Hello,

We are a small firm that builds pipe inspection gear to order, one set at a time, for single contractors and town works. We need a sewer inspection crawler: a tethered, wheeled tractor that carries a lit camera along main sewers. We expect to sell 40 a year.

It must work in round pipes of 300 to 600 mm with the lens within 20 mm of the pipe's axis. It must do the same in 700 mm pipes on larger wheels, which one person fits at the roadside with hand tools. To turn in a manhole, the crawler may be 700 mm long at most. With the large-wheel set it may weigh 25 kg. People will pick it up by whatever is on top. It must clear 40 mm of settled debris and run at 0.25 m/s on its small wheels.

The camera must turn endlessly round the pipe and look back to at least 120° from straight ahead. Customers strap a 0.9 kg battery lamp beside it. It goes back for service alone, so it must come off without being opened. The driver also needs a view to the rear.

Our reel and console stay. The 250 m tether has two 0.75 mm² cores at 96 V, a CAN pair and a video pair. Plan for 80 W of load when driving and 150 W at peak. The tether drags with about 50 N and breaks at 4,400 N. Its strain relief ends in an 8 mm shackle. Its six-pole plug mates with a socket that screws in by an M24 x 1.5 thread, and stands 48 mm above the face round that thread.

A camera fault must not stop the drive, and a dead crawler is hauled out by its tether. We find it from the street with a 512 Hz locator.

It lives in sewage and grit: IP68 at 1 bar.

A complete set should cost us no more than €12,000 to make.

**Design reasoning**

**What the pipe and the tether ask for**

In a 300 mm pipe the tyres ride up the curve. With their shoulders 90 mm from the middle, the crawler stands 26 mm above the invert; in a 600 mm pipe it stands 11 mm above. The lens must therefore travel from at most 144 mm to at least 269 mm above the wheels' floor.

The tether's 50 N must come from grip. A 14 kg crawler weighs 137 N and needs a friction coefficient of 50/137 = 0.36, which wet concrete should give. A crawler 3.5 kg lighter needs 0.49.

Two rough cases come from handling. The camera meets the manhole wall first, so I allow twice the crawler's weight, 275 N, across it. And someone will lift everything by the folded camera carrier.

**Weight low down, in brass**

The body is milled from C360 brass, 96 x 316 x 67 mm. About 0.6 litre of metal remains: 5 kg, against 1.6 kg in aluminium. Here the weight is useful, and brass needs no anodised skin, which grit can scratch. Above the lid and on the large-wheel set weight only hurts, so those parts are mostly aluminium 6061, with thin stainless arms and side plates.

The tyres are bought pneumatics, 150 x 37 mm. They put the axles at 75 mm and the body's underside at 47 mm.

**Two motors, four driven wheels**

Each side has one 30 W gearmotor, so the crawler steers by running its sides at different speeds. Side by side, two 32 mm motors need more than 64 mm and push the tyres further up the pipe wall. End to end they fit a 57 mm bay. A bevel pair of 15 and 30 teeth turns each drive outward.

The wheelbase of 225 mm is six steps of 37.5 mm, so seven equal gears of module 1.5 and 25 teeth reach from axle to axle. One large idler in place of each pair would be 78 mm across its tips and hang 11 mm below the body.

Each side gives 4 N m, 6 N m at peak, at 230°/s. That is 2 x 4/0.075 = 107 N of pull and 0.30 m/s. At a friction of 0.7 the tyres slip at 0.7 x 137/2 x 0.075 = 3.6 N m a side, so the crawler can scrub round on a manhole's floor. If one wheel takes a whole side's peak, a tooth sees 6/0.01875 = 320 N, about 90 MPa at its root. 42CrMo4 carries that easily.

A worm drive would lock the wheels and drag the tyres for 250 m when a dead crawler is hauled out. These gears can be driven backward.

**Straight up from 133 to 286 mm**

A single-stage mast with this stroke would start at the lid, 118 mm up, and hit the crown of a 300 mm pipe. A swinging parallelogram moves the camera 114 mm fore and aft. Either the folded crawler grows to about 725 mm, or the raised camera hangs over its own body. A scissor lift goes straight up. Arms of 200 mm between 8° and 65° give 200 x (sin 65° − sin 8°) = 153 mm.

The price is force when folded. Carrier, camera and lamp are estimated at 4.6 kg, or 45 N, and 45/tan 8° = 320 N at the nut before friction. The drive gives 480 N, 800 N at peak, and a 100 N gas strut helps.

The screw is Tr 8 x 1.5. Its lead angle of 3.8° locks it, so the lift needs no brake. When the crawler and its large wheels hang from the carrier, about 16.3 kg pull the screw forward with 160/tan 8° = 1.1 kN. I allow 1.2 kN, and a double-row bearing with a static rating of 2.6 kN takes thrust both ways.

**A camera that rolls for ever and comes off shut**

A slip ring of 18 ways allows endless roll. The roll shaft runs in two bearings 26.5 mm apart, good for about 450 N across the faceplate. The head tilts 135° each way in a fork. Both axes drive through slip clutches, so a knock slips a clutch before it strips a 17 mm gearhead.

The collar's back wall and a gas-tight plug close the camera. Five M3 screws release it from the nose, and no loose lead crosses the joint.

**Higher legs for 700 mm pipes**

A 200 x 50 tyre put straight on the crawler's axles lifts it only 22 mm and leaves the lens about 30 mm low. A 250 mm tyre overlaps its neighbour on the 225 mm wheelbase. One of 220 mm just fits, but it leaves the lens almost 20 mm low and cuts the pull to 2 x 4/0.11 = 73 N.

Instead the crawler stands in a cradle with four geared drop housings, which raise it 58 mm. Keyed sockets take the drive from its axles, so the cradle needs no motors. Gears of 19, 17 and 36 teeth keep the direction and raise the torque 1.9 times. Pull becomes 156 N and speed 0.2 m/s.

**Pulling on the tail**

The shackle's eye lies 9 mm above the lower row of M6 screws, and the rows are 30 mm apart. At 4,400 N each lower screw takes 4,400 x 21/30/2 = 1.5 kN. If the strain relief is left off and the plug takes the pull, the flange tips about its lower edge and an upper screw takes 5.3 kN. It yields at about 9 kN.

**Keeping sewage out and faults apart**

Covers close on O-rings or gaskets. Shaft seals run on hardened and ground 420 stainless. Body, nose and camera have separate gas valves.

The tether's loop is 500 m x 0.0175/0.75 = 11.7 Ω. At full load 2.6 A lose 30 V, so the converter accepts 43 to 160 V and delivers 24 V at 6.3 A. The camera's branch has its own 2.5 A fuse. A short there blows it well below the converter's limit, and the crawler drives out. The camera also has a CAN pair of its own. If it shared the body board's, a short in its lead would cut the driver's commands to the motors. So the body board passes the camera's messages on through a second port, whose transceiver withstands the 24 V in the same lead.

**How forty sets a year are made**

A cast body would need a pattern and could leak through its pores, so housings are milled from stock. The deep motor bay has 9 mm corners for a stout cutter. Arms and carrier sides are laser-cut 304 stainless, and the sides are also bent. Shafts are turned. To keep within €12,000, all drive and cradle spur gears share module 1.5 and one hob. Six shafts use the same drive gear, and both flanks the same cover. Motors, bevel gears, bearings, seals, cameras and tyres are bought.

**Putting it together and pulling it apart**

Shafts and gears go in from the sides and motors from above; covers, board and tail follow. The lift is built up on its own, the lid is screwed under its rails, and both are dropped on as one unit. The camera plugs in before the lid is screwed to the body. Then come gas, a test under water, and the wheels.

For the cradle, four central screws free the small wheels and two set screws free one side of the cradle. That side pulls off, wheels and all, to let the crawler in.

**Check against the brief**

- Lens within 20 mm: met looking ahead. It is 9 mm high in 300 mm pipe and 3 mm low in 600 mm; on the cradle it reaches the axis of a 700 mm pipe, since it rises to 286 + 58 + 16 = 360 mm above the invert. Missed looking sideways, when the lens stands about 22 mm off the roll axis. In a 300 mm pipe that can make 9 + 22 = 31 mm, which only a new head would cure, so I ask the buyer: must the 20 mm hold looking sideways too?
- Roadside change by one person: to be tested.
- Length 700 mm: met, 612 mm with the head at its longest tilt, 629 mm on the cradle.
- Mass 25 kg: to be weighed. The estimate is 14 + 6 = 20 kg, but it may come out nearer 23 kg.
- Lifting by the top: missed. The screw is meant for 1.2 kN. A set of 20 kg pulls with 1.1 kN, which leaves almost nothing for a snatch, and one of 23 kg with about 1.35 kN. If the screw gives way, the body drops and the arms can trap a hand. At the 25 kg allowed the pull is 21.3 x 9.81/tan 8° = 1.5 kN, so all that carries it, from the arms' pivots through the nut's trunnions and the screw to the thrust bearing and its plate, must be sized for twice that, 3 kN, to stand a snatch. Four places have to be worked out anew. The nut's 8 mm trunnion beside the strut would bend with 1,500 x 12.7/50 = 380 MPa, about the yield of its bronze; the pivot screws hang on necks of 3.8 mm; only two M3 screws hold the bearing's plate; and the bearing itself has a static rating of only 2.6 kN.
- Debris 40 mm: met, 47 mm.
- Speed 0.25 m/s: met, 0.30 m/s.
- Drag 50 N: met in drive pull, 107 N; grip on slime to be tested.
- Endless roll and 120° of tilt: met, 135°.
- Lamp 0.9 kg: to be tested; 320 N before friction against the lift's 480 N.
- Camera off unopened: met.
- Rear view: met with the lift raised, by a sealed camera in the carrier's rear housing. Folded, it looks out at 163 mm, and the tether's plug, 160 mm high, hides much of the lower view. A 300 mm pipe leaves 150 − 9 − 58 = 83 mm above the collar, so the driver can raise the lift by 40 mm before backing and look over the plug. That leaves 43 mm for a lamp on top of the collar; a taller one must be strapped to the collar's side.
- Power: about 72 W driving and 139 W with every load at its limit; to be tested.
- Tether: met, with an M24 x 1.5 thread and a 9 mm eye; 4,400 N to be proved.
- Camera fault: not shown for the video wires. A short in its supply blows its own fuse, and one in its CAN pair goes no further than the body board's second port. But the video wires share a lead with the 24 V, and the body board's video driver shares the controller's 3.3 V. Its input must be protected against 24 V before release.
- Hauling out: to be tested. The gears can turn backward, but the pull this takes is not known.
- Locator: missed for a crawler without power, otherwise to be tested. The coil stands mostly above the lid, and its hatch is milled from glass-reinforced epoxy, because even a 2.5 mm roof of aluminium would damp it. The body board feeds the coil, so a crawler without power is silent. To be found then too, it needs a battery and an oscillator for the coil, which aren't in the model yet.
- IP68 at 1 bar: to be tested on the crawler. The cradle's socket and hub seals are plain double-lip seals, which usually stand only about 0.5 bar; they must give way to pressure seals first.
- Life in sewage: not shown. Ammonia can crack C360 brass under stress, and the bare aluminium front plate and strut foot can corrode against the brass. The alloy and the insulation of these joints have to be settled.
- €12,000: not costed. Milling from stock, shared gears and a cradle without motors serve it.

I accept three weak spots. The drive has no brake. The folded carrier clears the front plate by only 2 mm, and play may take about 0.9 mm of that. The large wheels cost a third of the speed.

The model below still has a lift meant for 1.2 kN. I won't release it until that is changed and the video input, the locator's battery, the cradle's seals and the brass with its joints to aluminium are settled; the sideways lens waits for the buyer's answer.

design.py (build123d, millimetres) builds the pieces and their assembly, and ends with product, the parts list, where each made piece names the folder of its shop programs. Its other words: bodies: what moves as one, the first standing still; joins: how the copies of a body hold; joints: a tree, each at 0 in the pose drawn; stops: copies that meet at the end of a range; loops: pins that close a linkage; couples: gears, screws, belts and cables; rolls: how it runs on the floor; cables: drawn only; order: each copy with the way it comes from, and how far; show: about six seconds of the product at work; along: threaded on before the wire is fixed; yearly: how many are made in a year; spec: the ratings, loads, sizes and flows of such a product; drives: what moves each axis; tools: tool points with their payload. Part 1 of 5:

FILE: design.py
"""Sewer inspection crawler: brass tractor, scissor lift, roll and tilt camera, and its large-wheel cradle.

The cable reel and the console hold the supply and the controller; the wiring ends at the tether socket.
x is the crawler's left, it faces -y, z is up.
"""

from functools import cache
from math import acos, atan, atan2, ceil, cos, degrees, dist, hypot, pi, radians, sin, sqrt, tan

from build123d import *


# Fits, threads and seals
PRESS, SLIP, RUN, END_PLAY, LEAD_IN = 0.02, 0.02, 0.05, 0.1, 0.4
PITCH = {2: 0.4, 2.5: 0.45, 3: 0.5, 4: 0.7, 5: 0.8, 6: 1, 8: 1.25}
CLEAR = {2: 2.4, 2.5: 2.9, 3: 3.4, 4: 4.5, 5: 5.5, 6: 6.6}
SINK = 2.24  # ISO 10642 head, in thread diameters
GROOVE = {1: (1.4, 0.75), 1.5: (2.1, 1.15), 2: (2.7, 1.55)}  # O-ring cord: width and depth of its groove
RING_LEAD_L, RING_LEAD_ANGLE = 1.2, 20  # the lead-in of a bore that squeezes a 1.5 cord, to ISO 3601-2
RING_SEAT_L = RING_LEAD_L + GROOVE[1.5][0]
SCREW_RING_D, SCREW_RING_SEAT = 5, 6.1  # the 4 x 1 O-ring round each screw that passes the lid
BONDED = (3.1, 6.4, 1.3)  # bonded seal under an M3 head
GASKET_T, BOARD_T = 0.5, 1.6
BEARINGS = {"Thrust": (8, 22, 11), "6701": (12, 18, 4), "6707": (35, 44, 5), "6800": (10, 19, 5), "6801": (12, 21, 5), "6901": (12, 24, 6), "6804": (20, 32, 7), "6805": (25, 37, 7)}
SEATS = {size: d + SLIP for size, (_, d, _) in BEARINGS.items()}  # G7: only the inner rings, which turn, are pressed

# Body
AXLE_Z, WHEELBASE = 75, 225
BODY_W, BODY_L, BODY_BOTTOM, BODY_TOP, BODY_EDGE = 96, 316, 47, 114, 2
BAY_W, BAY_L, BAY_FLOOR, BAY_R = 57, 290, 51, 9  # motor bay
LOFT_W, LEDGE_Z = 70.4, 100  # its wider top, where the board lies
WALL_X, COVER_X, SEAT_X = 34, 44, 29.5  # floor and mouth of the gear pockets, shoulder of the inner bearings
COVER_L, COVER_TOP = 286, 103
BOSS_D, BOSS_X, LOW_BOSS_X = 29, 58.5, 51.5
LID_W, LID_L, LID_T = 92, 312, 4
LID_TOP = BODY_TOP + LID_T
LID_RING = (76, 298, 12)  # width, length and corner of the lid's O-ring
LID_SCREWS = [(x, y) for x in (42.3, -42.3) for y in range(-147, 148, 42)]
FRONT_W, FRONT_T, FRONT_LOW, FRONT_TOP, FRONT_BEVEL = 58, 10, 50, 121, 5
FRONT_CORNER = 12  # its upper corners clear the roll motor's pot when the lift is folded
FRONT_SCREWS, PORT_RING_D = [(17, 84), (-17, 84)], 19.5
TAIL_Y, TAIL_D, TAIL_LOW, TAIL_TOP, TAIL_NECK_W = 188, 34, 80, 112, 24
TAIL_FLANGE_W, TAIL_FLANGE_T, TAIL_FLANGE_LOW, TAIL_WAY_D, TAIL_WAY_Z = 56, 10, 68, 10, 96
TAIL_SPIGOT, TAIL_TAP = (14, 3), (6, 9.5)
EYE_Y, EYE_R, EYE_T, EYE_BORE = 214, 11, 8, 9  # for the 8 mm shackle of the tether's strain relief and of the lowering rope
TAIL_BUSH_L = 35  # lines the wires' way from the tail into the body
TAIL_SCREWS = [(x, z) for x in (22, -22) for z in (75, 105)]
SOCKET_THREAD, SOCKET_PITCH, SOCKET_GRIP = 24, 1.5, 8
VALVE_Z = 59  # fill valve
HATCH_W, HATCH_L, HATCH_H, HATCH_Y = 48, 64, 9, 90
HATCH_ROOM, HATCH_ROOM_H = (24, 46, 5), 6.5
HATCH_RING = (43, 59, 6)
HATCH_SCREWS = [(x, y) for x in (16.5, -16.5) for y in (20, -20)]  # from below, inside the O-ring
COIL = (12, 40, 8)
ELBOW_AT, ELBOW_THREAD, ELBOW_L = (-11, -133), (10, 10), 17
CLIP_BORE, CLIP_D, CLIP_W, CLIP_T, CLIP_REACH = 5, 10.4, 8, 1.2, 9.5  # rubber-lined P-clips of the leads
CLIP_WASHER = (3.2, 7, 1)  # keeps the orange lead off the strap's edge

# Wheel drives
GEAR_M, GEAR_Z, GEAR_B, GEAR_HUB = 1.5, 25, 7, 1.3
GEAR_STEP = GEAR_M * GEAR_Z
GEAR_X = SEAT_X + BEARINGS["6801"][2]
AXLE_YS = (-WHEELBASE / 2, WHEELBASE / 2)
IDLER_YS = (-2 * GEAR_STEP, -GEAR_STEP, GEAR_STEP, 2 * GEAR_STEP)
POCKET_R, COVER_RING_R, CUSP_Z = 21.25, 23.6, 22.5
COVER_SCREWS = [((k + 0.5) * GEAR_STEP, z) for k in range(-3, 3) for z in (CUSP_Z, -CUSP_Z)] + [(y, z) for y in (136.5, -136.5) for z in (17, -17)]
AXLE_D, AXLE_END, COLLAR_D, KEY_W, KEY_SINK, KEY_TOP = 12, 72, 14.6, 4, 2.5, 7.8  # DIN 6885 key seat and keyway
SEAT_D, STUB_D = AXLE_D + PRESS / 2, AXLE_D - SLIP  # k6 under bearings and gears, g6 under the wheels
GEAR_KEY_L, WHEEL_KEY_L, BEVEL_KEY = 8, 10, (3, 1.8)
AXLE_SEAL, SEAL_LIP_D, SEAL_X = (22, 6), 14, 51  # the seal goes in from inside, against a lip
GEAR_KEY_X = GEAR_X + END_PLAY + GEAR_KEY_L / 2
PIN_D, PIN_L, PIN_X = 8, 18, 28.5
BEVEL_M, BEVEL_Z, BEVEL_B, BEVEL_SEAT_D, BEVEL_X = 1.25, (15, 30), 6, 10, 17
PINION_GRUB, BEVEL_GRUB = (5, 30.5), (11, 15)  # hub radius, and the set screw's distance from the apex
PINION_TOE, PINION_COLLAR_D, PINION_END = 14.2, 13, 33.5
MOTOR_X, MOTOR_D, MOTOR_L, MOTOR_PILOT, MOTOR_PCD, MOTOR_SHAFT_D = 9, 32, 100, 16, 26, 6
BRACKET_Y, BRACKET_T, RIB_T, RIB_Z, BRACKET_SCREW_ZS = 36, 14, 8, 58, (13.5, -13.5)
BRACKET_SCREWS = [(RIB_T / 2 - BRACKET_Y, z) for z in BRACKET_SCREW_ZS]
CONVERTER, CONVERTER_AT = (58, 37, 13), (1.5 * GEAR_STEP, 2.5)  # a quarter brick on the left wall, which takes its heat
CONVERTER_HOLES = [(y, z) for y in (23.6, -23.6) for z in (13.1, -13.1)]
CONVERTER_SCREWS = [(CONVERTER_AT[0] + y, CONVERTER_AT[1] + z) for y, z in CONVERTER_HOLES]
BODY_BOARD = (69.6, 128)
BODY_BOARD_SCREWS = [(x, y) for x in (31.4, -31.4) for y in (1.5 * GEAR_STEP, -1.5 * GEAR_STEP)]
BOARD_WASHER_T, BODY_PLUGS, COIL_PLUG = 0.5, {"power": 16.5, "tether": -1.5, "motor": 18, "lead": -5.5}, (-8, 44)

# Wheels: tyre, its width, rim flange, bead seat, width over the flanges, x of the tyre's middle, angle of the valve
WHEEL = dict(d=150, w=37, flange=100, seat=88, rim_w=34, x=78, valve=200)
BIG_WHEEL = dict(d=194, w=50, flange=110, seat=96, rim_w=44, x=100, valve=350)  # a 200 x 50 tyre, as inflated
RIM_WALL, FLANGE_T, INNER_WEB, OUTER_WEB, HUB_D, HUB_L, PILOT_D = 3, 2, 6, 3, 24, 12, 16
RIM_PCD, VALVE_R, BEAD_FIT = 36, 31, 0.975
VALVE_STEM_D, VALVE_FOOT, VALVE_CAP_D, VALVE_NOTCH = 7, (9.8, 5), 9.5, (12, 5)  # a TR87 angled valve, and its notch in each half of the rim
WHEEL_SCREW, WHEEL_THREAD_L, WHEEL_WASHER = 5, 11, (5.3, 10, 1)

# Lift
ARM_L, ARM_W, ARM_T, ARM_ANGLE, ARM_LOW, ARM_HIGH = 200, 16, 5, 32, 8, 65
PIVOT_Y, PIVOT_Z, PIVOT_D = -153, 130, 8
SPAN, RISE = ARM_L * cos(radians(ARM_ANGLE)), ARM_L * sin(radians(ARM_ANGLE))
SPAN_MIN, SPAN_MAX = ARM_L * cos(radians(ARM_HIGH)), ARM_L * cos(radians(ARM_LOW))
INNER_X, OUTER_X, SIDE_X, SLOT_W, SHAFT_D = 18, 23.5, 29, 8.2, 12
RAIL_T, RAIL_TOP, RAIL_GROOVE, RAIL_YS, RAIL_TAIL_TOP = 8, 138, 4, (-161, 54, 74, 122), 125
RAIL_SCREW_YS, RAIL_BOLT_Y, RAIL_SUMP = (-138, 66), -92, 8  # screws from below, one from above, and the groove's length past each end of travel
SHOULDER_L, PIVOT_HEAD, PIVOT_SLOT, PIVOT_THREAD, PIVOT_RELIEF = 5.7, (10, 2.5), (1.6, 1.3), (5, 4.8), (3.8, 1.4)
STRUT_X, STRUT_FOOT, STRUT_D, STRUT_BODY_L, STRUT_ROD_D, STRUT_ROD_L = 12, (-95, 128), 10, 95, 3, 110
STRUT_ANGLE = degrees(atan2(PIVOT_Z + RISE - STRUT_FOOT[1], PIVOT_Y + SPAN - STRUT_FOOT[0]))
FOOT_FACE_X, FOOT_T, FOOT_L, FOOT_SCREW_STEP = 9.1, 9, 28, 18
NUT_D, NUT_FACE_X, NUT_NECK_D, NUT_THREAD_L, WIPER, STRUT_EYE_W = 20, 7.8, 11, 14, (12.5, 2), 8
NUT_BUSH = (12, 1)  # the outside thread of the bought Tr 8 x 1.5 nut

# Carrier: lengths run aft from its front pivots, heights up from them
SHEET_T, BEND_R, CARRIER_TOP, CARRIER_LOW, FLANGE_W, EAR_TOP = 3, 3, 27, -8, 14, 19
GUIDE_DEPTH, GUIDE_PLAY, DRAIN = 2, 0.2, (12, 6)
GUIDE_END = SPAN_MAX - (SLOT_W - PIVOT_D + RUN) / 2  # the nut's trunnions meet the grooves' aft ends with the arms at their lowest
NOSE_BACK, REAR_FRONT, REAR_END, REAR_LOW = -17, 212, 275, -17
SIDE_FRONT, SIDE_DROP, SIDE_END = -38.5, (160, 180), 229
NOSE_SCREWS, REAR_SCREWS, SIDE_CLIP_AT = [(-33, -3), (-22, 3)], [(218, -9), (224, 3)], (48, 17.5)
NOSE_DOWELS, REAR_DOWELS, DOWEL_D, DOWEL_L = [(-34.5, 4.5), (-21.5, -4)], [(217, 3), (225, -10)], 4, 8
STRAP_AT, STRAP_L, STRAP_T = 58, 44, 2
STRAP_SCREWS = [(x, y) for x in (22.5, -22.5) for y in (15, -15)]
REAR_R = (CARRIER_TOP - REAR_LOW) / 2
REAR_CENTRE = (REAR_END - REAR_R, REAR_LOW + REAR_R)
REAR_BORE, CAP_RING_D, CAP_PCD, REAR_CAMERA_THREAD, REAR_SPOT = 27, 31.5, 38, 16, 3.5
GLAND_X, GLAND_UP, REAR_GLAND_UP = 20, 13, 14
KEEPER_T, KEEPER_R, KEEPER_BORE, KEEPER_RING_D, KEEPER_SCREWS = 3, 15.5, 13, 26.5, [(19, 0), (-19, 0)]  # the plate that keeps the thrust bearing in
THRUST_AT, THRUST_SEAL, THRUST_SEAL_AT, THRUST_ROOM = 215.5, (19, 5), 210, (16, 5)  # the bearing, the seal before it, and the room of grease behind it
TUBE_D, TUBE_BORE, TUBE_END, TUBE_FLOOR, TUBE_THREAD_L = 30, 25.4, 56, 50, 8
TUBE_SEAT_D, TUBE_GROOVE_D = 30.4, 28  # the seat of its O-ring in the nose, and the ring's groove
LIFT_MOTOR_D, LIFT_MOTOR_L, LIFT_MOTOR_PILOT, LIFT_MOTOR_PCD, LIFT_SEAL = 25, 64, (12, 1), 19, (12, 4)
COUPLING_D, COUPLING_AT, COUPLING_L, COUPLING_GRIP = 12.7, 57.5, 16, 5.5  # Oldham coupling
SCREW_D, SCREW_PITCH, SCREW_CORE_D, SCREW_RELIEF_D, SCREW_RELIEF, SCREW_COLLAR_D = 8, 1.5, 6.2, 6, 2.5, 12  # lift screw Tr 8 x 1.5
CREST_PLAY, FLANK_PLAY = 0.15, 0.06  # of its nut, to ISO 2904
SCREW_START, SCREW_THREAD = COUPLING_AT + COUPLING_L - COUPLING_GRIP, (74.5, 207)
SCREW_END, SCREW_END_TAP = THRUST_AT + BEARINGS["Thrust"][2] - 0.2, (5, 8.5)

# Collar and roll joint: lengths run forward from the collar's back face
ROLL_DROP, NOSE_L, NOSE_DISC_T, NOSE_WALL, NOSE_LOW = 25, 26, 4, 8, -26
NOSE_VALVE_AT, VALVE_SEAT_R, VALVE_SEAT_D = -10, 54, 9
COLLAR_VALVE_AT = 9.5
SIDE_RELIEF_W = 6  # the cut that clears the edge of the carrier's right side
SIDE_RELIEF = [(ROLL_DROP + CARRIER_LOW + SIDE_RELIEF_W / 2 - 0.5, -z - SIDE_RELIEF_W / 2 - 0.2) for z in (NOSE_L, NOSE_DISC_T)]
COLLAR_OD, COLLAR_BACK_D, COLLAR_L, COLLAR_CONE_L, COLLAR_EDGE = 116, 114, 35, 14, 3
FACE_D, FACE_AT, FACE_T, FACE_PCD, FACE_RING_D = 100, 29, 5, 93, 83.5
GEAR_ROOM_D, GEAR_ROOM_AT, BACK_ROOM_D, BACK_ROOM_L, BACK_HUB_D, BACK_RING_D = 78, 21, 92, 17, 38, 98.5
BACK_T, BACK_PCD, BACK_WALL, BACK_BOSS_AT, BACK_PLAY = 3, 107, 2, -11.5, 0.15  # the wall that shuts the camera's gas in, and its boss, the pilot in the nose
BACK_SCREWS = [(BACK_PCD / 2 * cos(radians(a)), BACK_PCD / 2 * sin(radians(a))) for a in (35, 145, 205, 270, 335)]
CAMERA_PLUG_AT, CAMERA_PLUG_D, CAMERA_PLUG_THREAD, CAMERA_PLUG_MOUTH, PLUG_NUT = (0, 34), 18, 14, (11, 7), (17, 2.5)
CAMERA_SOCKET_AT, CAMERA_SOCKET_T, CAMERA_SOCKET_BACK, CAMERA_SOCKET_EARS = -4.5, 1.5, -10, [(-19, 27), (19, 27)]  # its mate in the nose
ROLL_M, ROLL_Z, ROLL_B, ROLL_GEAR_AT = 0.8, (18, 52), 5, 22
ROLL_SPRING, ROLL_SPRINGS, ROLL_SPRING_AT = (34.6, 22.4, 0.5, 0.2), 3, 26.3  # clutch springs: outside, bore, sheet, and dish as fitted (0.7 free)
ROLL_SEAL, ROLL_SEAL_AT, ROLL_RELIEF, ROLL_SHIM = (35, 5), 35.7, 1.6, (28, 0.5)
FACE_BOSS_D, FACE_BOSS_END = 43, 41.5  # it holds the front bearing and the seal, inside the hub
ROLL_MOTOR_X = -ROLL_M * sum(ROLL_Z) / 2
POT_AT, POT_D, POT_L, POT_WALL = (-27, 0), 24, 34, 2  # the pot for the roll motor's tail, which leads the camera into the nose
ROLL_D, ROLL_GEAR_BORE, ROLL_SEAL_D, ROLL_REAR_AT, ROLL_FRONT_AT, ROLL_END = 20, 22, 28, 2, 28.5, -4
ROLL_FLANGE, ROLL_FLANGE_AT, HUB_SCREW_AT = (66, 47, 4.5), 42, 39.2  # the shaft's flange: across, over its flats, corners
SMALL_MOTOR_D, SMALL_MOTOR_L, SMALL_PCD, SMALL_SHAFT_D, SHAFT_FLAT, MOTOR_WALL = 17, 48, 11, 3, 0.5, 4  # gearhead 29.5, motor 17, encoder 1.5
RING_D, RING_ROOM_D, RING_FROM, RING_TO, RING_STUB_D, RING_STUB_L = 12.4, 13.5, -9, 21, 7, 8  # slip ring
GAS_WAY, FORK_PLUG, FORK_PLUG_AT = (2, 5.5), (6.5, 14), 31  # the gas's slot past its rotor, and the plug of the rotor's leads
RING_SLEEVE = (12, 15, 4)  # its case floats in a rubber sleeve
SHELF_AT, LEAD_SLOT_W, LEAD_SLOT_X, LEAD_SLOT_AT, LEAD_BAY = -5, 8, 17, -15, (10, 13)  # the shelf that holds the sleeve, and the slot and bay for the case's leads
RING_NUT_D, HOME_R, MAGNET, HOME_SWITCH = 30, 12.5, (3, 2), (6, 3)  # the roll's home: a magnet in the ring nut passes a Hall switch
HEAD_BOARD, HEAD_BOARD_AT, HEAD_BOARD_GAP = (20.5, 44.5), 14, 24  # radii, seat, and the gap for the roll motor
HEAD_BOARD_SCREWS = [(41 * cos(radians(a)), 41 * sin(radians(a))) for a in (30, 150, 270)]
HEAD_PLUGS = {"roll motor": (-24, 19), "slip ring": (27, 5), "home switch": (17, 24)}
HUB_AT, HUB_BEVEL, ROLL_ANGLE = 35, 1.5, 23

# Fork and head
FORK_D, FORK_W, FORK_GAP, FORK_H, FORK_AT, FORK_CROTCH, TILT_AT, TILT_ANGLE = 82, 48, 52, 62, 47, 87, 147, 57
SPIGOT_D, SPIGOT_L, FORK_ROOM_TO, HUB_RING_D, WIRE_WAY_D, WIRE_WAY_AT = 34, 3, 82, 40.5, 6, 78.5
HUB_SCREWS = [(x, y) for x in (17, -17) for y in (23, -23)]
FORK_SCREWS = [(x, t) for x in (16.5, -16.5) for t in (61, 84, 117, 149)]
FORK_SCREW_Y, CHANNEL_W, CHANNEL_TOP, SCALLOP_R, SCALLOP_DEPTH = 34.3, 24, 35.8, 40, 9
TILT_M, TILT_Z, TILT_B, TILT_GEAR_Y = 0.5, (20, 44), 3.7, 31.5
TILT_IDLER_ATS = [TILT_AT - k * TILT_M * TILT_Z[1] for k in (3, 2, 1)]
TILT_MOTOR_AT = TILT_IDLER_ATS[0] - TILT_M * sum(TILT_Z) / 2
TRUNNION_D, TRUNNION_BORE, TRUNNION_RING_Y, TRACK_D, STEM_W, STEM_FLOOR = 11, 7, 20, 14, 8, 18.5
CUP_D, CUP_FLANGE, CUP_LIP, CUP_RING_Y, TILT_SEAL = 23, (27, 1), (16.2, 0.8), 28, (20, 3)  # each holds a tilt bearing and its lip seal
TILT_BEARING_Y = FORK_H / 2 - CUP_LIP[1] - BEARINGS["6701"][2]
CUP_Y = TILT_BEARING_Y - END_PLAY - TILT_SEAL[1]
RECESS_D, RECESS_Y = CUP_D + 0.8, CUP_Y - 0.4  # the head's recess round each cup
TILT_SPRING, TILT_SPRING_Y = (16, 8.2, 0.9, 0.15), 33.2  # clutch spring: outside, bore, sheet, and dish as fitted (0.35 free)
CLUTCH_D, TONGUE_W, TONGUE_YS, CLUTCH_TAP, CLUTCH_CAP_D, CLUTCH_TOP = 8, 5.5, (34, 35.6), (3, 6.7), 11, 37.7
TILT_PIN_D, TILT_PIN_IN = 3, 3.4  # dowels of the idlers, in blind holes
TILT_RANGE, STOP_R, STOP_W, STOP_TOP = 135, 6.7, 3, 38.2  # the stop lug and its groove in the cover
STOP_PLAY = 0.4  # between the lug's tip and the groove's wall: more than the cover can shift on its screws
HEAD_D, HEAD_H, HEAD_BACK, HEAD_ROUND, FACEPLATE_AT, FACEPLATE_T = 72, 51, -28, 18, 20, 7
HEAD_ROOM, HEAD_WELL = (58, 40, 8), (58, 35, -8)  # across, between the flats, and floor: for the lamp board, and behind it
WINDOW_D, WINDOW_T, WINDOW_AT, CAMERA_D, CAMERA_L, CAMERA_PILOT = 24, 2, 23.5, 26, 40, 20
CAMERA_RELIEF = (27, 0.4)  # in the faceplate's back: the camera's shoulder stays clear on the thinnest lamp board
LEDS, LED_D, LED_AT = [(x, y) for x in (18, -18) for y in (14.5, -14.5)], 9, 23
LASERS, LASER_D, LASER_L, LASER_PLAY = [(25, 0), (-25, 0)], 6, 14, 0.3  # the play lets them be aimed parallel while their epoxy sets
FACEPLATE_SCREWS = [(x, y) for x in (26, -26) for y in (19, -19)]
LAMP_BOARD_SCREWS, LAMP_PLUG, LASER_PLUGS = [(7.5, 16), (-7.5, -16)], (19, -9), [(19, 9), (-19, 9)]

# Cradle
CRADLE_AT = (357, 204)
DROP_L, DROP_ANGLE = 48.5, 48
DROP_Y, DROP_UP = DROP_L * cos(radians(DROP_ANGLE)), DROP_L * sin(radians(DROP_ANGLE))
DROP_Z = (36, 17, 19)  # wheel gear, idler and socket gear, of the tractor's module and width
DROP_STEPS = [GEAR_M * (a + b) / 2 for a, b in zip(DROP_Z, DROP_Z[1:])]
IDLER_ANGLE = DROP_ANGLE - degrees(acos((DROP_STEPS[0] ** 2 + DROP_L**2 - DROP_STEPS[1] ** 2) / (2 * DROP_STEPS[0] * DROP_L)))
CRADLE_AXLE_Y, CRADLE_AXLE_Z = WHEELBASE / 2 + DROP_Y, BIG_WHEEL["d"] / 2
CASE_X, CASE_FLOOR, DROP_GEAR_X, CASE_MOUTH, CASE_LID_X, CASE_PAD_X, CASE_BOSS_X = 48.3, 60.5, 61, 68, 71, 72.3, 81.6
CASE_R, CASE_TOP_R, CASE_FOOT, CASE_EDGE, CASE_BOSS_D = 40, 30, (54, -19, 8), 3, 32
CASE_SCREWS, CASE_DOWEL = [(-25, 25), (-34, -9), (-9, -34), (27, -26), (54, -17), (58, 20), (51, 54.5), (22, 60), (-1, 43)], (-34, 9)
CASE_MOUNTS, GUIDE_D, GUIDE_IN, GUIDE_OUT, GUIDE_NECK = [(23, -18), (49, -18)], 8, 10, 25, (6.5, 12, 5)  # guide pins; the neck's diameter, place and width
SOCKET_BORE, SOCKET_FLOOR, SOCKET_SEAL, SOCKET_BEARING_X = 30, 59.1, (42, 4), 54.5
SOCKET_HUB_D, SOCKET_TRACK_D, HUB_SEAL = 19, 18, (24, 3)
SOCKET_STUB_D, SOCKET_KEYWAY = AXLE_D + 2 * RUN, KEY_W + 2 * RUN
DROP_PIN, DROP_PIN_X, DROP_BUSH = (6, 16), 55.3, (10, 7.5)
SPINE_LOW, SPINE_TOP, SPINE_FILLET, SPINE_END, SPINE_PAD, SPINE_WAIST = 73, 85, 8, 142, 84, (24, 40)
SPINE_WINDOW = [(-13, 112, 7), (0, 70, 6), (13, 112, 7)]


# ---------------------------------------------------------------- features

DOWN = (Align.CENTER, Align.CENTER, Align.MAX)
UP = (Align.CENTER, Align.CENTER, Align.MIN)


def top(z):
    """A face that looks up; its points are (x, y)."""
    return Plane.XY.offset(z)


def side(x):
    """A face that looks toward +x; its points are (y, z)."""
    return Plane.YZ.offset(x)


def front(y):
    """A face that looks toward -y; its points are (x, z)."""
    return Plane.XZ.offset(-y)


def circle_of(count, pcd, start=0):
    return [(pcd / 2 * cos(radians(start + 360 * k / count)), pcd / 2 * sin(radians(start + 360 * k / count))) for k in range(count)]


def polar(r, angle):
    return r * cos(angle), r * sin(angle)


def mouths(plane, points, back):
    return [plane.location * Pos(*p) * Rot(180 * back, 0, 0) for p in points]


def drill(plane, points, d, depth, back=False, lead_in=0):
    """Holes into the face (back: into a face that looks the other way)."""
    with Locations(*mouths(plane, points, back)):
        Cylinder(d / 2, depth, align=DOWN, mode=Mode.SUBTRACT)
        if lead_in:
            Cone(d / 2, d / 2 + lead_in, lead_in, align=DOWN, mode=Mode.SUBTRACT)


def tap(plane, points, m, depth, back=False, pitch=None, spare=2.5):
    """Blind threads, drilled so many pitches deeper."""
    pitch = pitch or PITCH[m]
    drill(plane, points, m, depth, back)
    drill(plane, points, m - pitch, depth + spare * pitch, back)


def countersink(plane, points, m, through, back=False):
    drill(plane, points, CLEAR[m], through, back, lead_in=(SINK * m - CLEAR[m]) / 2)


def cut(plane, sketch, depth):
    """A pocket of that outline; a negative depth goes the way the face looks."""
    extrude(plane * sketch, amount=depth, dir=-plane.z_dir, mode=Mode.SUBTRACT)


def pad(plane, sketch, height):
    extrude(plane * sketch, amount=height, dir=plane.z_dir)


def outline(points):
    """A polygon; a third number rounds that corner."""
    with BuildSketch() as s:
        Polygon(*[p[:2] for p in points], align=None)
        for x, y, r in (p for p in points if len(p) == 3):
            fillet(s.vertices().sort_by_distance((x, y, 0))[0], r)
    return s.sketch


def mirrored(half):
    """The outline of these points and of their mirror images across x = 0."""
    return outline(half + [(-q[0], *q[1:]) for q in reversed(half)])


def turn(profile, mode=Mode.ADD):
    """Revolves (diameter, z) points about z; a third number rounds that corner."""
    revolve(Plane.XZ * outline([(p[0] / 2, *p[1:]) for p in profile]), axis=Axis.Z, mode=mode)


def rounded(w, l, r, at=(0, 0)):
    with BuildSketch() as s:
        with Locations(at):
            RectangleRounded(w, l, r)
    return s.sketch


def disc(d, bore=0, at=(0, 0)):
    with BuildSketch() as s:
        with Locations(at):
            Circle(d / 2)
            if bore:
                Circle(bore / 2, mode=Mode.SUBTRACT)
    return s.sketch


def hull(*circles):
    """The outline round circles (x, y, radius), listed anticlockwise."""
    pairs = list(zip(circles, circles[1:] + circles[:1]))
    normals = [atan2(b[1] - a[1], b[0] - a[0]) - acos((a[2] - b[2]) / dist(a[:2], b[:2])) for a, b in pairs]
    on = lambda c, angle: (c[0] + c[2] * cos(angle), c[1] + c[2] * sin(angle))
    with BuildSketch() as s:
        with BuildLine():
            for k, (a, b) in enumerate(pairs):
                start, end = normals[k - 1], normals[k]
                ThreePointArc(on(a, start), on(a, start + (end - start) % (2 * pi) / 2), on(a, end))
                Line(on(a, end), on(b, end))
        make_face()
    return s.sketch


def obround(length, width):
    """A slot's outline, along x."""
    return hull(((width - length) / 2, 0, width / 2), ((length - width) / 2, 0, width / 2))


def flatted(d, h, corner=0):
    """A circle with two flats, h apart."""
    with BuildSketch() as s:
        Circle(d / 2)
        Rectangle(2 * d, h, mode=Mode.INTERSECT)
        if corner:
            fillet(s.vertices().filter_by(lambda v: abs(v.Y) > 1), corner)
    return s.sketch


def ring_groove(plane, d, at=(0, 0), back=False, depth=GROOVE[1.5][1]):
    """The groove of an O-ring of 1.5 cord, d across its middle."""
    width = GROOVE[1.5][0]
    cut(plane, disc(d + width, d - width, at), -depth if back else depth)


def ring_seat(plane, d, at, back=False):
    """The bore that squeezes an O-ring of 1.5 cord, behind a lead-in whose mouth is wider than the ring."""
    drill(plane, [at], d, RING_SEAT_L, back)
    with Locations(*mouths(plane, [at], back)):
        Cone(d / 2, d / 2 + RING_LEAD_L * tan(radians(RING_LEAD_ANGLE)), RING_LEAD_L, align=DOWN, mode=Mode.SUBTRACT)


def frame_groove(size, cord):
    """The groove of an O-ring that runs round a rectangle (width, length, corner)."""
    (w, l, r), width = size, GROOVE[cord][0]
    return rounded(w + width, l + width, r + width / 2) - rounded(w - width, l - width, r - width / 2)


def scallops(r):
    """An outline that keeps r from the seven gears of a side and dips round the screws between them."""
    angle, dip = atan2(CUSP_Z, GEAR_STEP / 2), hypot(CUSP_Z, GEAR_STEP / 2) - r
    dx, dy = polar(r, angle)
    with BuildSketch() as s:
        with BuildLine():
            for way in (1, -1):
                ThreePointArc((way * (3 * GEAR_STEP - dx), dy), (way * (3 * GEAR_STEP + r), 0), (way * (3 * GEAR_STEP - dx), -dy))
                for x in (k * GEAR_STEP for k in range(-3, 3)):
                    ThreePointArc((x + dx, way * dy), (x + GEAR_STEP / 2, way * (CUSP_Z - dip)), (x + GEAR_STEP - dx, way * dy))
                for x in (k * GEAR_STEP for k in range(-2, 3)):
                    ThreePointArc((x - dx, way * dy), (x, way * r), (x + dx, way * dy))
        make_face()
    return s.sketch


def backlash(module):
    return 0.08 * module


def flank(module, teeth, play):
    """Root, foot, middle and tip of a 20 degree involute flank: (radius, angle from the tooth's middle)."""
    pitch = module * teeth / 2
    base, root, tip = pitch * cos(radians(20)), pitch - 1.25 * module, pitch + module
    involute = lambda r: tan(acos(base / r)) - acos(base / r)
    half = lambda r: (pi * module / 2 - play) / (2 * pitch) + involute(pitch) - involute(r)
    foot = max(base, root + 0.2 * module)
    return [(root, half(foot)), *[(r, half(r)) for r in (foot, (foot + tip) / 2, tip)]]


def cut_teeth(module, teeth, z, width):
    """Spur teeth round the z axis, one of them on +x."""
    points, step = flank(module, teeth, backlash(module)), 2 * pi / teeth
    one, other = [polar(r, a) for r, a in points], [polar(r, step - a) for r, a in points]
    with BuildSketch() as gap:
        with BuildLine():
            Polyline(one[1], one[0], other[0], other[1])
            ThreePointArc(*one[1:])
            ThreePointArc(*other[1:])
            Polyline(one[3], polar(points[3][0] + module, step / 2), other[3])
        make_face()
    extrude([Pos(0, 0, z) * Rot(0, 0, 360 * k / teeth) * gap.face() for k in range(teeth)], amount=width, dir=(0, 0, 1), mode=Mode.SUBTRACT)


def tip_d(module, teeth):
    return module * (teeth + 2)


def key_seat(z, length, shaft=AXLE_D, width=KEY_W, sink=KEY_SINK):
    """A round-ended P9 seat on the +x side of a shaft."""
    ends = (length - width) / 2
    cut(side(shaft / 2 + 1), hull((0, z - ends, (width - PRESS) / 2), (0, z + ends, (width - PRESS) / 2)), sink + 1)


def keyway(z, length, width=KEY_W, to=KEY_TOP):
    with Locations((to / 2, 0, z)):
        Box(to, width, length, align=UP, mode=Mode.SUBTRACT)


def hex_socket(z, across, depth):
    with BuildSketch() as s:
        RegularPolygon(across / 2, 6, major_radius=False)
    cut(top(z), s.sketch, depth)


def hexagon(across):
    with BuildSketch() as s:
        RegularPolygon(across / 2, 6, major_radius=False)
    return s.sketch


# ---------------------------------------------------------------- standard parts


def shank(m, length):
    return [(0, -length), (0.78 * m, -length), (m, 0.11 * m - length)]


@cache
def cap_screw(m, length):
    head, key = {2: (3.8, 1.5), 2.5: (4.5, 2), 3: (5.5, 2.5), 4: (7, 3), 5: (8.5, 4), 6: (10, 5)}[m]
    with BuildPart() as p:
        turn([*shank(m, length), (m, 0), (head, 0), (head, 0.9 * m), (head - 0.2 * m, m), (0, m)])
        hex_socket(m, key, 0.55 * m)
    return p.part


@cache
def button_screw(m, length):
    head, key = {2.5: (4.7, 1.5), 3: (5.7, 2), 4: (7.6, 2.5), 5: (9.5, 3)}[m]
    with BuildPart() as p:
        turn([*shank(m, length), (m, 0), (head, 0), (head, 0.1 * m), (0.8 * head, 0.37 * m), (0.45 * head, 0.55 * m), (0, 0.55 * m)])
        hex_socket(0.55 * m, key, 0.35 * m)
    return p.part


@cache
def flat_screw(m, length):
    with BuildPart() as p:
        turn([*shank(m, length), (m, (1 - SINK) * m / 2), (SINK * m, 0), (0, 0)])
        hex_socket(0, 0.63 * m, 0.44 * m)
    return p.part


def set_screw(m, length):
    with BuildPart() as p:
        turn([*shank(m, length), (m, 0), (0, 0)])
        hex_socket(0, m / 2, m / 2)
    return p.part


@cache
def sleeve(bore, d, length):
    """Washers, bushes, lip seals, bearing rings and glass: a plain ring or disc on z = 0."""
    with BuildPart() as p:
        pad(top(0), disc(d, bore), length)
    return p.part


def inner_ring(name):
    bore, d, width = BEARINGS[name]
    return sleeve(bore, bore + 0.32 * (d - bore), width)


def outer_ring(name):
    bore, d, width = BEARINGS[name]
    return sleeve(bore + 0.32 * (d - bore) + 0.5, d, width)


@cache
def disc_spring(d, bore, sheet, dish):
    """As fitted, with its rim on z = 0."""
    with BuildPart() as p:
        turn([(d, 0), (d, sheet), (bore, sheet + dish), (bore, dish)])
    return p.part


def nut(m, across, height):
    with BuildPart() as p:
        pad(top(0), hexagon(across) - disc(m), height)
    return p.part


@cache
def dowel(d, length):
    with BuildPart() as p:
        Cylinder(d / 2, length, align=UP)
        chamfer(p.edges().filter_by(GeomType.CIRCLE), d / 10)
    return p.part


@cache
def key(width, length):
    """DIN 6885 A, lying along z with its underside on x = 0."""
    with BuildPart() as p:
        pad(side(0), hull((0, (width - length) / 2, width / 2), (0, (length - width) / 2, width / 2)), width)
    return p.part


@cache
def o_ring(d, cord=1.5):
    with BuildPart() as p:
        Torus(d / 2, cord / 2)
    return p.part


def laid_ring(shape, cord):
    """An O-ring laid along an outline."""
    path = shape.face().outer_wire()
    with BuildPart() as p:
        sweep((Plane(path @ 0, z_dir=path % 0) * disc(cord)).face(), path=path)
    return p.part


@cache
def gearmotor(d, length, pilot, pilot_l, shaft, m, holes):
    """The case of a gearmotor: its face on z = 0, gearhead, motor and encoder behind it."""
    with BuildPart() as p:
        waist = [(d, -0.38 * length), (d - 1, -0.38 * length), (d - 1, -0.86 * length), (d - 0.4, -0.86 * length)]
        turn([(0, pilot_l), (pilot, pilot_l), (pilot, 0), (d, 0), *waist, (d - 0.4, 0.5 - length), (d - 1.4, -length), (0, -length)])
        drill(top(pilot_l), [(0, 0)], shaft + 0.1, pilot_l + 6)
        drill(top(0), holes, m, 2 * m + 1)
    return p.part


@cache
def motor_shaft(d, length, flat_l):
    with BuildPart() as p:
        turn([(0, -5.9), (d, -5.9), (d, length - 0.3), (d - 0.6, length), (0, length)])
        with Locations((0, d / 2, length)):
            Box(d, 2 * SHAFT_FLAT, flat_l, align=DOWN, mode=Mode.SUBTRACT)
    return p.part


def bevel_gear(teeth, mate, bore, start, hub_d, shoulder, nose_d, hub_end):
    """A stock straight bevel gear: the apex of its cones at the origin, its stepped hub toward +z."""
    cone, reach = atan(teeth / mate), BEVEL_M * hypot(teeth, mate) / 2
    toe = 1 - BEVEL_B / reach
    at = lambda f, h: (2 * f * (reach * sin(cone) + h * cos(cone)), f * (reach * cos(cone) - h * sin(cone)))
    back, virtual = at(1, -2.2 * BEVEL_M), teeth / cos(cone)
    hub = [(hub_d, shoulder), (nose_d, shoulder), (nose_d, hub_end)]
    points, radius = flank(BEVEL_M, virtual, 0.12 * BEVEL_M), BEVEL_M * virtual / 2
    edge = [(r * sin(pi / virtual - a), r * cos(pi / virtual - a) - radius) for r, a in points]
    edge.append((edge[-1][0], edge[-1][1] + BEVEL_M))
    gap = [*edge, *[(-w, h) for w, h in reversed(edge)]]
    section = lambda f: Wire.make_polygon([(at(f, h)[0] / 2, f * w, at(f, h)[1]) for w, h in gap])
    space = Solid.make_loft([section(toe - 0.05), section(1.05)], ruled=True)
    with BuildPart() as p:
        turn([(bore, start), (at(toe, -2 * BEVEL_M)[0], start), at(toe, BEVEL_M), at(1, BEVEL_M), back, (hub_d, back[1]), *hub, (bore, hub_end)])
        add([Rot(0, 0, 360 * k / teeth) * space for k in range(teeth)], mode=Mode.SUBTRACT)
    return p.part


def make_bevel_pinion():
    """Its long hub runs in a bearing of its own. Bonded onto the motor's shaft: its set screw alone would not carry the 3 N m."""
    with BuildPart() as p:
        add(bevel_gear(*BEVEL_Z, MOTOR_SHAFT_D + 2 * SLIP, PINION_TOE, PINION_COLLAR_D, BRACKET_Y - BRACKET_T, 2 * PINION_GRUB[0] + PRESS / 2, PINION_END))
        drill(front(PINION_GRUB[0] + PRESS), [(0, PINION_GRUB[1])], 3, PINION_GRUB[0], back=True)
    return p.part


def make_bevel_wheel():
    with BuildPart() as p:
        add(Rot(0, 0, 180 / BEVEL_Z[1]) * bevel_gear(*BEVEL_Z[::-1], BEVEL_SEAT_D, BEVEL_X - MOTOR_X, 2 * BEVEL_GRUB[0], SEAT_X - MOTOR_X - 3, COLLAR_D, SEAT_X - MOTOR_X))
        drill(front(BEVEL_GRUB[0]), [(0, BEVEL_GRUB[1])], 3, BEVEL_GRUB[0], back=True)
        keyway(0, SEAT_X, 3, 6.4)
    return p.part


def make_tyre(d, w, flange, seat, rim_w, blocks=False, **_):
    """A pneumatic tyre with its tube: grooved on the crawler, blocked on the cradle."""
    tread, bead = 3 * blocks, rim_w / 2 - FLANGE_T
    crown, drop, shoulder = d / 2 - tread, (0.17 if blocks else 0.11) * w, (0.41 if blocks else 0.33) * w

    def carcass(wall):
        foot, edge = (flange / 2 + 0.4, bead - wall), (crown - drop - 0.7 * wall, shoulder - 0.7 * wall)
        belly, flip = ((foot[0] + crown - drop) / 2, w / 2 - wall), lambda q: (q[0], -q[1])
        with BuildSketch() as s:
            with BuildLine():
                Polyline(foot, (BEAD_FIT * seat / 2 + wall, foot[1]), (BEAD_FIT * seat / 2 + wall, -foot[1]), flip(foot))
                ThreePointArc(foot, belly, edge)
                ThreePointArc(edge, (crown - wall, 0), flip(edge))
                ThreePointArc(flip(edge), flip(belly), flip(foot))
            make_face()
        return s.sketch

    with BuildPart() as p:
        revolve(Plane.XZ * (carcass(0) - carcass(3.5)), axis=Axis.Z)
        if blocks:
            arc = (shoulder**2 + drop**2) / (2 * drop)
            rows = [Rot(0, 0, 4.5 * (k % 2)) * Pos(crown - arc, 0) * Rot(0, degrees(k * 9.6 / arc), 0) * Pos(arc + 0.9, 0) for k in range(-2, 3)]
            with Locations(*[Rot(0, 0, 9 * k) * row for k in range(40) for row in rows]):
                Box(4, 10.5, 7.4)
        else:
            for z in (3.5, -3.5):
                cut(top(z + 0.7), disc(d + 2, d - 3.4), 1.4)
            with Locations(*[Rot(0, 0, 15 * k + 7.5 * (s > 0)) * Pos(crown - drop + 1.3, 0, s * shoulder) * Rot(0, -s * 38, 0) * Rot(s * 35, 0, 0) for k in range(24) for s in (1, -1)]):
                Box(4.6, 1.6, 14, mode=Mode.SUBTRACT)
    return p.part


def make_valve(seat, **_):
    """The tube's angled valve: the rubber foot that is bonded to the tube, stem and cap."""
    root, (foot, foot_l) = BEAD_FIT * seat / 2, VALVE_FOOT
    with BuildPart() as p:
        pad(side(root - foot_l), disc(foot), foot_l)
        Cylinder(root, 2 * foot, mode=Mode.INTERSECT, rotation=(0, 0, 180))
        pad(side(VALVE_R), disc(VALVE_STEM_D), root - foot_l - VALVE_R)
        pad(top(-4), disc(VALVE_STEM_D + 0.7, at=(VALVE_R, 0)), 10)
        pad(top(5.5), disc(VALVE_CAP_D, at=(VALVE_R, 0)), 10)
    return p.part


def make_gland():
    """M8 x 1 cable gland."""
    with BuildPart() as p:
        turn([(5.2, -6), (8, -6), (8, 0), (10, 0), (10, 9), (6.5, 11), (5.2, 11)])
        pad(top(0), hexagon(11) - disc(9), 2.5)
    return p.part


def make_elbow():
    """M10 x 1 angled cable gland; its lock nut lets it be tightened on any heading."""
    d, length = ELBOW_THREAD
    with BuildPart() as p:
        pad(top(-length), disc(d), length)
        pad(top(0), rounded(13, 13, 2), 14)
        pad(front(ELBOW_L), disc(11, at=(0, 8)), 11)
        drill(top(-length), [(0, 0)], 6.4, length + 11, back=True)
        drill(front(ELBOW_L), [(0, 8)], 6.4, ELBOW_L + 2, back=True)
    return p.part


def make_clip():
    """P-clip: its screw on the z axis, its lead along x."""
    loop = (-CLIP_REACH, CLIP_D / 2)
    with BuildPart() as p:
        pad(side(-CLIP_W / 2), disc(CLIP_D, at=loop), CLIP_W)
        pad(top(0), outline([(-CLIP_W / 2, -CLIP_REACH), (CLIP_W / 2, -CLIP_REACH), (CLIP_W / 2, 3.4, 3), (-CLIP_W / 2, 3.4, 3)]), CLIP_T)
        drill(side(CLIP_W / 2), [loop], CLIP_BORE, CLIP_W)
        drill(top(CLIP_T), [(0, 0)], CLEAR[3], CLIP_T)
    return p.part


def make_socket():
    """Six-pole tether socket with a fluted ring and a keyed, threaded barrel."""
    with BuildPart() as p:
        turn([(0, -SOCKET_GRIP), (SOCKET_THREAD, -SOCKET_GRIP), (SOCKET_THREAD, 0), (34, 0), (34, 6), (31, 8), (27, 8), (27, 15), (25, 16), (21, 16), (21, 6), (0, 6)])
        drill(top(8), circle_of(18, 35.4), 3, 7)
        for at in circle_of(6, 11):
            pad(top(6), disc(2, at=at), 6)
        with Locations((0, 10, 6)):
            Box(3, 2, 9, align=UP)
    return p.part


CAMERA_PLUG_END = CAMERA_SOCKET_AT + CAMERA_SOCKET_T + 0.2


def make_camera_plug():
    """Gas-tight, soldered to the head board; its nut draws the O-ring of its shoulder onto the collar's back."""
    board = HEAD_BOARD_AT - BOARD_T
    with BuildPart() as p:
        turn([(0, board), (CAMERA_PLUG_D, board), (CAMERA_PLUG_D, BACK_T), (CAMERA_PLUG_THREAD, BACK_T), (CAMERA_PLUG_THREAD, CAMERA_PLUG_END), (0, CAMERA_PLUG_END)])
        drill(top(CAMERA_PLUG_END), [(0, 0)], *CAMERA_PLUG_MOUTH, back=True, lead_in=0.8)
    return p.part


def make_camera_socket():
    (d, depth), face = CAMERA_PLUG_MOUTH, CAMERA_SOCKET_AT + CAMERA_SOCKET_T
    with BuildPart() as p:
        pad(top(CAMERA_SOCKET_BACK), disc(d - 0.2, at=CAMERA_PLUG_AT), face + depth - 0.5 - CAMERA_SOCKET_BACK)
        chamfer(p.edges().group_by(Axis.Z)[-1], 0.8)
        pad(top(CAMERA_SOCKET_AT), hull(*[(*at, 3.2) for at in CAMERA_SOCKET_EARS], (*CAMERA_PLUG_AT, CAMERA_PLUG_D / 2)), CAMERA_SOCKET_T)
        drill(top(face), CAMERA_SOCKET_EARS, CLEAR[2.5], CAMERA_SOCKET_T)
    return p.part


def make_fill_valve():
    with BuildPart() as p:
        turn([(0, -9), (8, -9), (8, 0), (9, 0), (9, 15), (7.5, 16), (0, 16)])
        pad(top(0), hexagon(12), 4)
    return p.part


def make_camera_valve():
    with BuildPart() as p:
        turn([(0, -7), (5, -7), (5, 0), (8.4, 0), (8.4, 2), (7.4, 2.6), (0, 2.6)])
        hex_socket(2.6, 3, 2)
    return p.part


def make_converter():
    """Its baseplate lies on z = 0."""
    with BuildPart() as p:
        pad(top(-CONVERTER[2]), rounded(*CONVERTER[:2], 2), CONVERTER[2])
        drill(top(0), CONVERTER_HOLES, 3, 6)
    return p.part


COUPLING_GRUBS = (COUPLING_GRIP / 2, COUPLING_L - COUPLING_GRIP / 2)
GRUB_TOP = MOTOR_SHAFT_D / 2 - SHAFT_FLAT + 3  # of an M3 x 3 set screw on a shaft's flat


def make_coupling():
    with BuildPart() as p:
        pad(top(0), disc(COUPLING_D, MOTOR_SHAFT_D + SLIP), COUPLING_L)
        for z in (COUPLING_GRIP, COUPLING_L - COUPLING_GRIP - 0.4):
            cut(top(z), disc(COUPLING_D + 1, COUPLING_D - 2), -0.4)
        drill(front(COUPLING_D / 2), [(0, z) for z in COUPLING_GRUBS], 3, COUPLING_D / 2, back=True)
    return p.part


def make_strut_body():
    """The gas strut's cylinder, from its eye at the origin toward -x."""
    with BuildPart() as p:
        pad(top(-STRUT_EYE_W / 2), disc(14), STRUT_EYE_W)
        pad(side(-12), disc(6), 7)
        pad(side(-STRUT_BODY_L), disc(STRUT_D), STRUT_BODY_L - 11)
        drill(top(STRUT_EYE_W / 2), [(0, 0)], PIVOT_D, STRUT_EYE_W)
        drill(side(-STRUT_BODY_L), [(0, 0)], STRUT_ROD_D + 0.1, 70, back=True)
    return p.part


def make_strut_rod():
    with BuildPart() as p:
        pad(top(-2.7), disc(13), 5.4)
        pad(side(5), disc(STRUT_ROD_D), STRUT_ROD_L - 5)
        drill(top(2.7), [(0, 0)], PIVOT_D, 5.4)
    return p.part


def make_camera():
    """Zoom camera module: a pilot centres it, and two ears under the lamp board's screws set its sensor upright."""
    shoulder = -END_PLAY
    with BuildPart() as p:
        turn([(0, -CAMERA_L), (CAMERA_D, -CAMERA_L), (CAMERA_D, shoulder), (CAMERA_PILOT - RUN, shoulder), (CAMERA_PILOT - RUN, 3.2), (15, 3.2), (11, 0.5), (0, 2)])
        pad(top(-2 * BOARD_T), hull(*[(*at, 2.4) for at in LAMP_BOARD_SCREWS]), BOARD_T)
        drill(top(-BOARD_T), LAMP_BOARD_SCREWS, 2.1, BOARD_T)
    return p.part

def make_rear_camera():
    """Threaded from end to end: it is turned until its sensor is upright, and locked by its sealing nut."""
    with BuildPart() as p:
        turn([(0, -11), (REAR_CAMERA_THREAD, -11), (REAR_CAMERA_THREAD, 4.5), (14.5, 4.5), (14.5, 3.5), (0, 3.5)])
        for at in circle_of(6, 11):
            pad(top(3.5), disc(2.5, at=at), 0.8)
        pad(top(3.5), disc(6), 0.9)
    return p.part


def make_lens():
    with BuildPart() as p:
        turn([(0, 0), (LED_D - 0.1, 0), (LED_D - 0.1, 2), (6, 2), (4, 3.4, 2), (0, 3.4)])
    return p.part


def make_coil():
    with BuildPart() as p:
        pad(top(0), rounded(*COIL[:2], 2), COIL[2])
    return p.part


# ---------------------------------------------------------------- tractor

SIDES = [Rot(0, 0, 0), Rot(0, 0, 180)]  # the right side is the left one, turned about z
END_Y = BODY_L / 2


def make_body():
    with BuildPart() as p:
        pad(top(BODY_BOTTOM), rounded(BODY_W, BODY_L, 5), BODY_TOP - BODY_BOTTOM)
        chamfer(p.edges().group_by(Axis.Z)[-1], BODY_EDGE)
        # Motor bay, with a rib under each motor bracket
        cut(top(BODY_TOP), rounded(LOFT_W, BAY_L, BAY_R), BODY_TOP - LEDGE_Z)
        cut(top(LEDGE_Z), rounded(BAY_W, BAY_L, BAY_R), LEDGE_Z - RIB_Z)
        cut(top(RIB_Z), rounded(BAY_W, 2 * (BRACKET_Y - RIB_T), BAY_R), RIB_Z - BAY_FLOOR)
        for way in (1, -1):
            cut(top(RIB_Z), rounded(BAY_W, BAY_L / 2 - BRACKET_Y, BAY_R, (0, way * (BAY_L / 2 + BRACKET_Y) / 2)), RIB_Z - BAY_FLOOR)
        cut(top(BODY_TOP), frame_groove(LID_RING, 2), GROOVE[2][1])
        tap(top(BODY_TOP), LID_SCREWS, 4, 7.3)
        tap(top(LEDGE_Z), BODY_BOARD_SCREWS, 2.5, 5)
        # Each side: the cover's rebate, the gear pocket and its seal, bearing seats and dowel holes
        for way in (1, -1):
            face = lambda x: Plane((way * x, 0, AXLE_Z), x_dir=(0, way, 0), z_dir=(way, 0, 0))
            rise, half = COVER_TOP - AXLE_Z + 0.2, COVER_L / 2 + 0.2
            cut(face(BODY_W / 2), outline([(-half, -40), (half, -40), (half, rise, 7.2), (-half, rise, 7.2)]), BODY_W / 2 - COVER_X)
            cut(face(COVER_X), scallops(POCKET_R), COVER_X - WALL_X)
            cut(face(COVER_X), scallops(COVER_RING_R + GROOVE[2][0] / 2) - scallops(COVER_RING_R - GROOVE[2][0] / 2), GROOVE[2][1])
            shafts = [(y, 0) for y in (*AXLE_YS, 0)]
            drill(face(WALL_X), shafts, SEATS["6801"], WALL_X - SEAT_X, lead_in=LEAD_IN)
            drill(face(WALL_X), shafts, 18, WALL_X - BAY_W / 2)
            drill(face(WALL_X), [(y, 0) for y in IDLER_YS], PIN_D - PRESS, WALL_X - BAY_W / 2)
            countersink(face(WALL_X), BRACKET_SCREWS + CONVERTER_SCREWS * (way > 0), 3, WALL_X - BAY_W / 2)
            tap(face(COVER_X), COVER_SCREWS, 4, 7.3)
        tap(front(-END_Y), FRONT_SCREWS, 5, 8.5)
        # Rear: the tether's way and the fill valve
        drill(front(END_Y), [(0, TAIL_WAY_Z)], TAIL_WAY_D, END_Y - BAY_L / 2, back=True)
        ring_groove(front(END_Y), PORT_RING_D, (0, TAIL_WAY_Z), back=True)
        drill(front(END_Y), [(0, TAIL_WAY_Z)], TAIL_SPIGOT[0], TAIL_SPIGOT[1] + 0.2, back=True, lead_in=0.3)
        tap(front(END_Y), TAIL_SCREWS, *TAIL_TAP, back=True, spare=1.6)
        drill(front(END_Y), [(0, VALVE_Z)], 8, END_Y - BAY_L / 2, back=True)
    return p.part


def make_side_cover():
    """Built with z along the axles, at its distance from the middle."""
    half, rise, outside = COVER_L / 2, COVER_TOP - AXLE_Z, BODY_W / 2
    axles, low, seat_end = [(y, 0) for y in AXLE_YS], BODY_BOTTOM - AXLE_Z, COVER_X + BEARINGS["6901"][2]
    with BuildPart() as p:
        pad(top(COVER_X), outline([(-half, low), (half, low), (half, rise, 7), (-half, rise, 7)]), outside - COVER_X)
        for at in axles:
            pad(top(outside), disc(BOSS_D, at=at), BOSS_X - outside)
        pad(top(outside), disc(BOSS_D - 2), LOW_BOSS_X - outside)
        # Seats of the bearings, the seals and the dowels
        drill(top(COVER_X), axles, SEATS["6901"], BEARINGS["6901"][2], back=True, lead_in=LEAD_IN)
        drill(top(seat_end), axles, AXLE_SEAL[0], SEAL_X + AXLE_SEAL[1] - seat_end, back=True, lead_in=0.3)
        drill(top(BOSS_X), axles, SEAL_LIP_D, BOSS_X - COVER_X)
        drill(top(COVER_X), [(0, 0)], SEATS["6801"], BEARINGS["6801"][2], back=True, lead_in=LEAD_IN)
        drill(top(COVER_X), [(0, 0)], 18, BEARINGS["6801"][2] + 0.6, back=True)
        drill(top(COVER_X), [(y, 0) for y in IDLER_YS], PIN_D + RUN, 2.8, back=True)
        countersink(top(outside), COVER_SCREWS, 4, outside - COVER_X)
    return p.part


FOOT_SCREWS = [(FOOT_FACE_X - FOOT_T / 2, STRUT_FOOT[0] + way * FOOT_SCREW_STEP / 2) for way in (1, -1)]
RAIL_SCREWS = [(way * (SIDE_X + RAIL_T / 2), y) for way in (1, -1) for y in RAIL_SCREW_YS]
RAIL_BOLTS = [(way * (SIDE_X + RAIL_T / 2), RAIL_BOLT_Y) for way in (1, -1)]


def make_lid():
    with BuildPart() as p:
        pad(top(BODY_TOP), rounded(LID_W, LID_L, 3), LID_T)
        chamfer(p.edges().group_by(Axis.Z)[-1], 0.5)
        drill(top(LID_TOP), LID_SCREWS, CLEAR[4], LID_T)
        countersink(top(BODY_TOP), RAIL_SCREWS + FOOT_SCREWS + [(x, HATCH_Y + y) for x, y in HATCH_SCREWS], 3, LID_T, back=True)
        cut(top(LID_TOP), rounded(*HATCH_ROOM, (0, HATCH_Y)), LID_T)
        drill(top(LID_TOP), RAIL_BOLTS, 3, LID_T)
        drill(top(LID_TOP), [ELBOW_AT], ELBOW_THREAD[0] + 0.2, LID_T)
    return p.part


def make_hatch():
    """Covers the locating coil, which stands above the thick brass. Of glass-reinforced epoxy, which doesn't damp its 512 Hz."""
    with BuildPart() as p:
        pad(top(0), rounded(HATCH_W, HATCH_L, 5), HATCH_H)
        chamfer(p.edges().group_by(Axis.Z)[-1], 1)
        cut(top(0), rounded(*HATCH_ROOM), -HATCH_ROOM_H)
        cut(top(0), frame_groove(HATCH_RING, 1.5), -GROOVE[1.5][1])
        tap(top(0), HATCH_SCREWS, 3, 5, back=True)
    return p.part


def make_front_plate():
    """Built with z forward from the body's face and y at its height."""
    r = FRONT_W / 2
    with BuildPart() as p:
        pad(top(0), hull((0, FRONT_LOW + r, r), *[(way * (r - FRONT_CORNER), FRONT_TOP - FRONT_CORNER, FRONT_CORNER) for way in (1, -1)]), FRONT_T)
        cut(side(r), outline([(FRONT_TOP, FRONT_T - FRONT_BEVEL), (FRONT_TOP, FRONT_T), (FRONT_TOP - FRONT_BEVEL, FRONT_T)]), FRONT_W)
        drill(top(FRONT_T), FRONT_SCREWS, CLEAR[5], FRONT_T)
        drill(top(FRONT_T), FRONT_SCREWS, 10, 5, lead_in=1)
    return p.part


def make_tail():
    """The elbow that carries the tether socket upright. The tether pulls at its eye, between the two rows of screws, and leaves the plug slack."""
    half, neck, flange, (spigot, spigot_l) = TAIL_FLANGE_W / 2, TAIL_NECK_W / 2, END_Y + TAIL_FLANGE_T, TAIL_SPIGOT
    with BuildPart() as p:
        plate = [(half, END_Y), (half, flange, 1)]
        pad(top(TAIL_LOW), mirrored([*plate, (neck, flange, 3.2), (neck, TAIL_Y - 9)]), TAIL_TOP - TAIL_LOW)
        pad(top(TAIL_LOW), disc(TAIL_D, at=(0, TAIL_Y)), TAIL_TOP - TAIL_LOW)
        fillet(p.edges().filter_by(Axis.Z).filter_by(lambda e: abs(abs(e.center().X) - neck) < 0.01 and e.center().Y > flange + 5), 3.5)
        pad(top(TAIL_FLANGE_LOW), mirrored(plate), TAIL_TOP - TAIL_FLANGE_LOW)
        pad(top(TAIL_LOW), hull((0, TAIL_Y, TAIL_D / 2), (0, EYE_Y, EYE_R)), EYE_T)
        pad(front(END_Y), disc(spigot - RUN, at=(0, TAIL_WAY_Z)), spigot_l)
        chamfer(p.edges().group_by(Axis.Y)[0], LEAD_IN)
        drill(top(TAIL_LOW + EYE_T), [(0, EYE_Y)], EYE_BORE, EYE_T)
        tap(top(TAIL_TOP), [(0, TAIL_Y)], SOCKET_THREAD, SOCKET_GRIP + 2.3, pitch=SOCKET_PITCH)
        drill(top(TAIL_TOP), [(0, TAIL_Y)], SOCKET_THREAD - SOCKET_PITCH, TAIL_TOP - TAIL_WAY_Z + 8)
        drill(front(END_Y - spigot_l), [(0, TAIL_WAY_Z)], TAIL_WAY_D, TAIL_Y - END_Y)
        drill(front(END_Y), TAIL_SCREWS, CLEAR[TAIL_TAP[0]], TAIL_FLANGE_T)
    return p.part


def gear_collar(start, bearing, stock=0):
    """Behind the gear, the collar that bears on the outer bearing."""
    return [(SEAT_D, start), (COLLAR_D, start), (COLLAR_D, bearing - END_PLAY), (SEAT_D + 2 * stock, bearing - END_PLAY)]
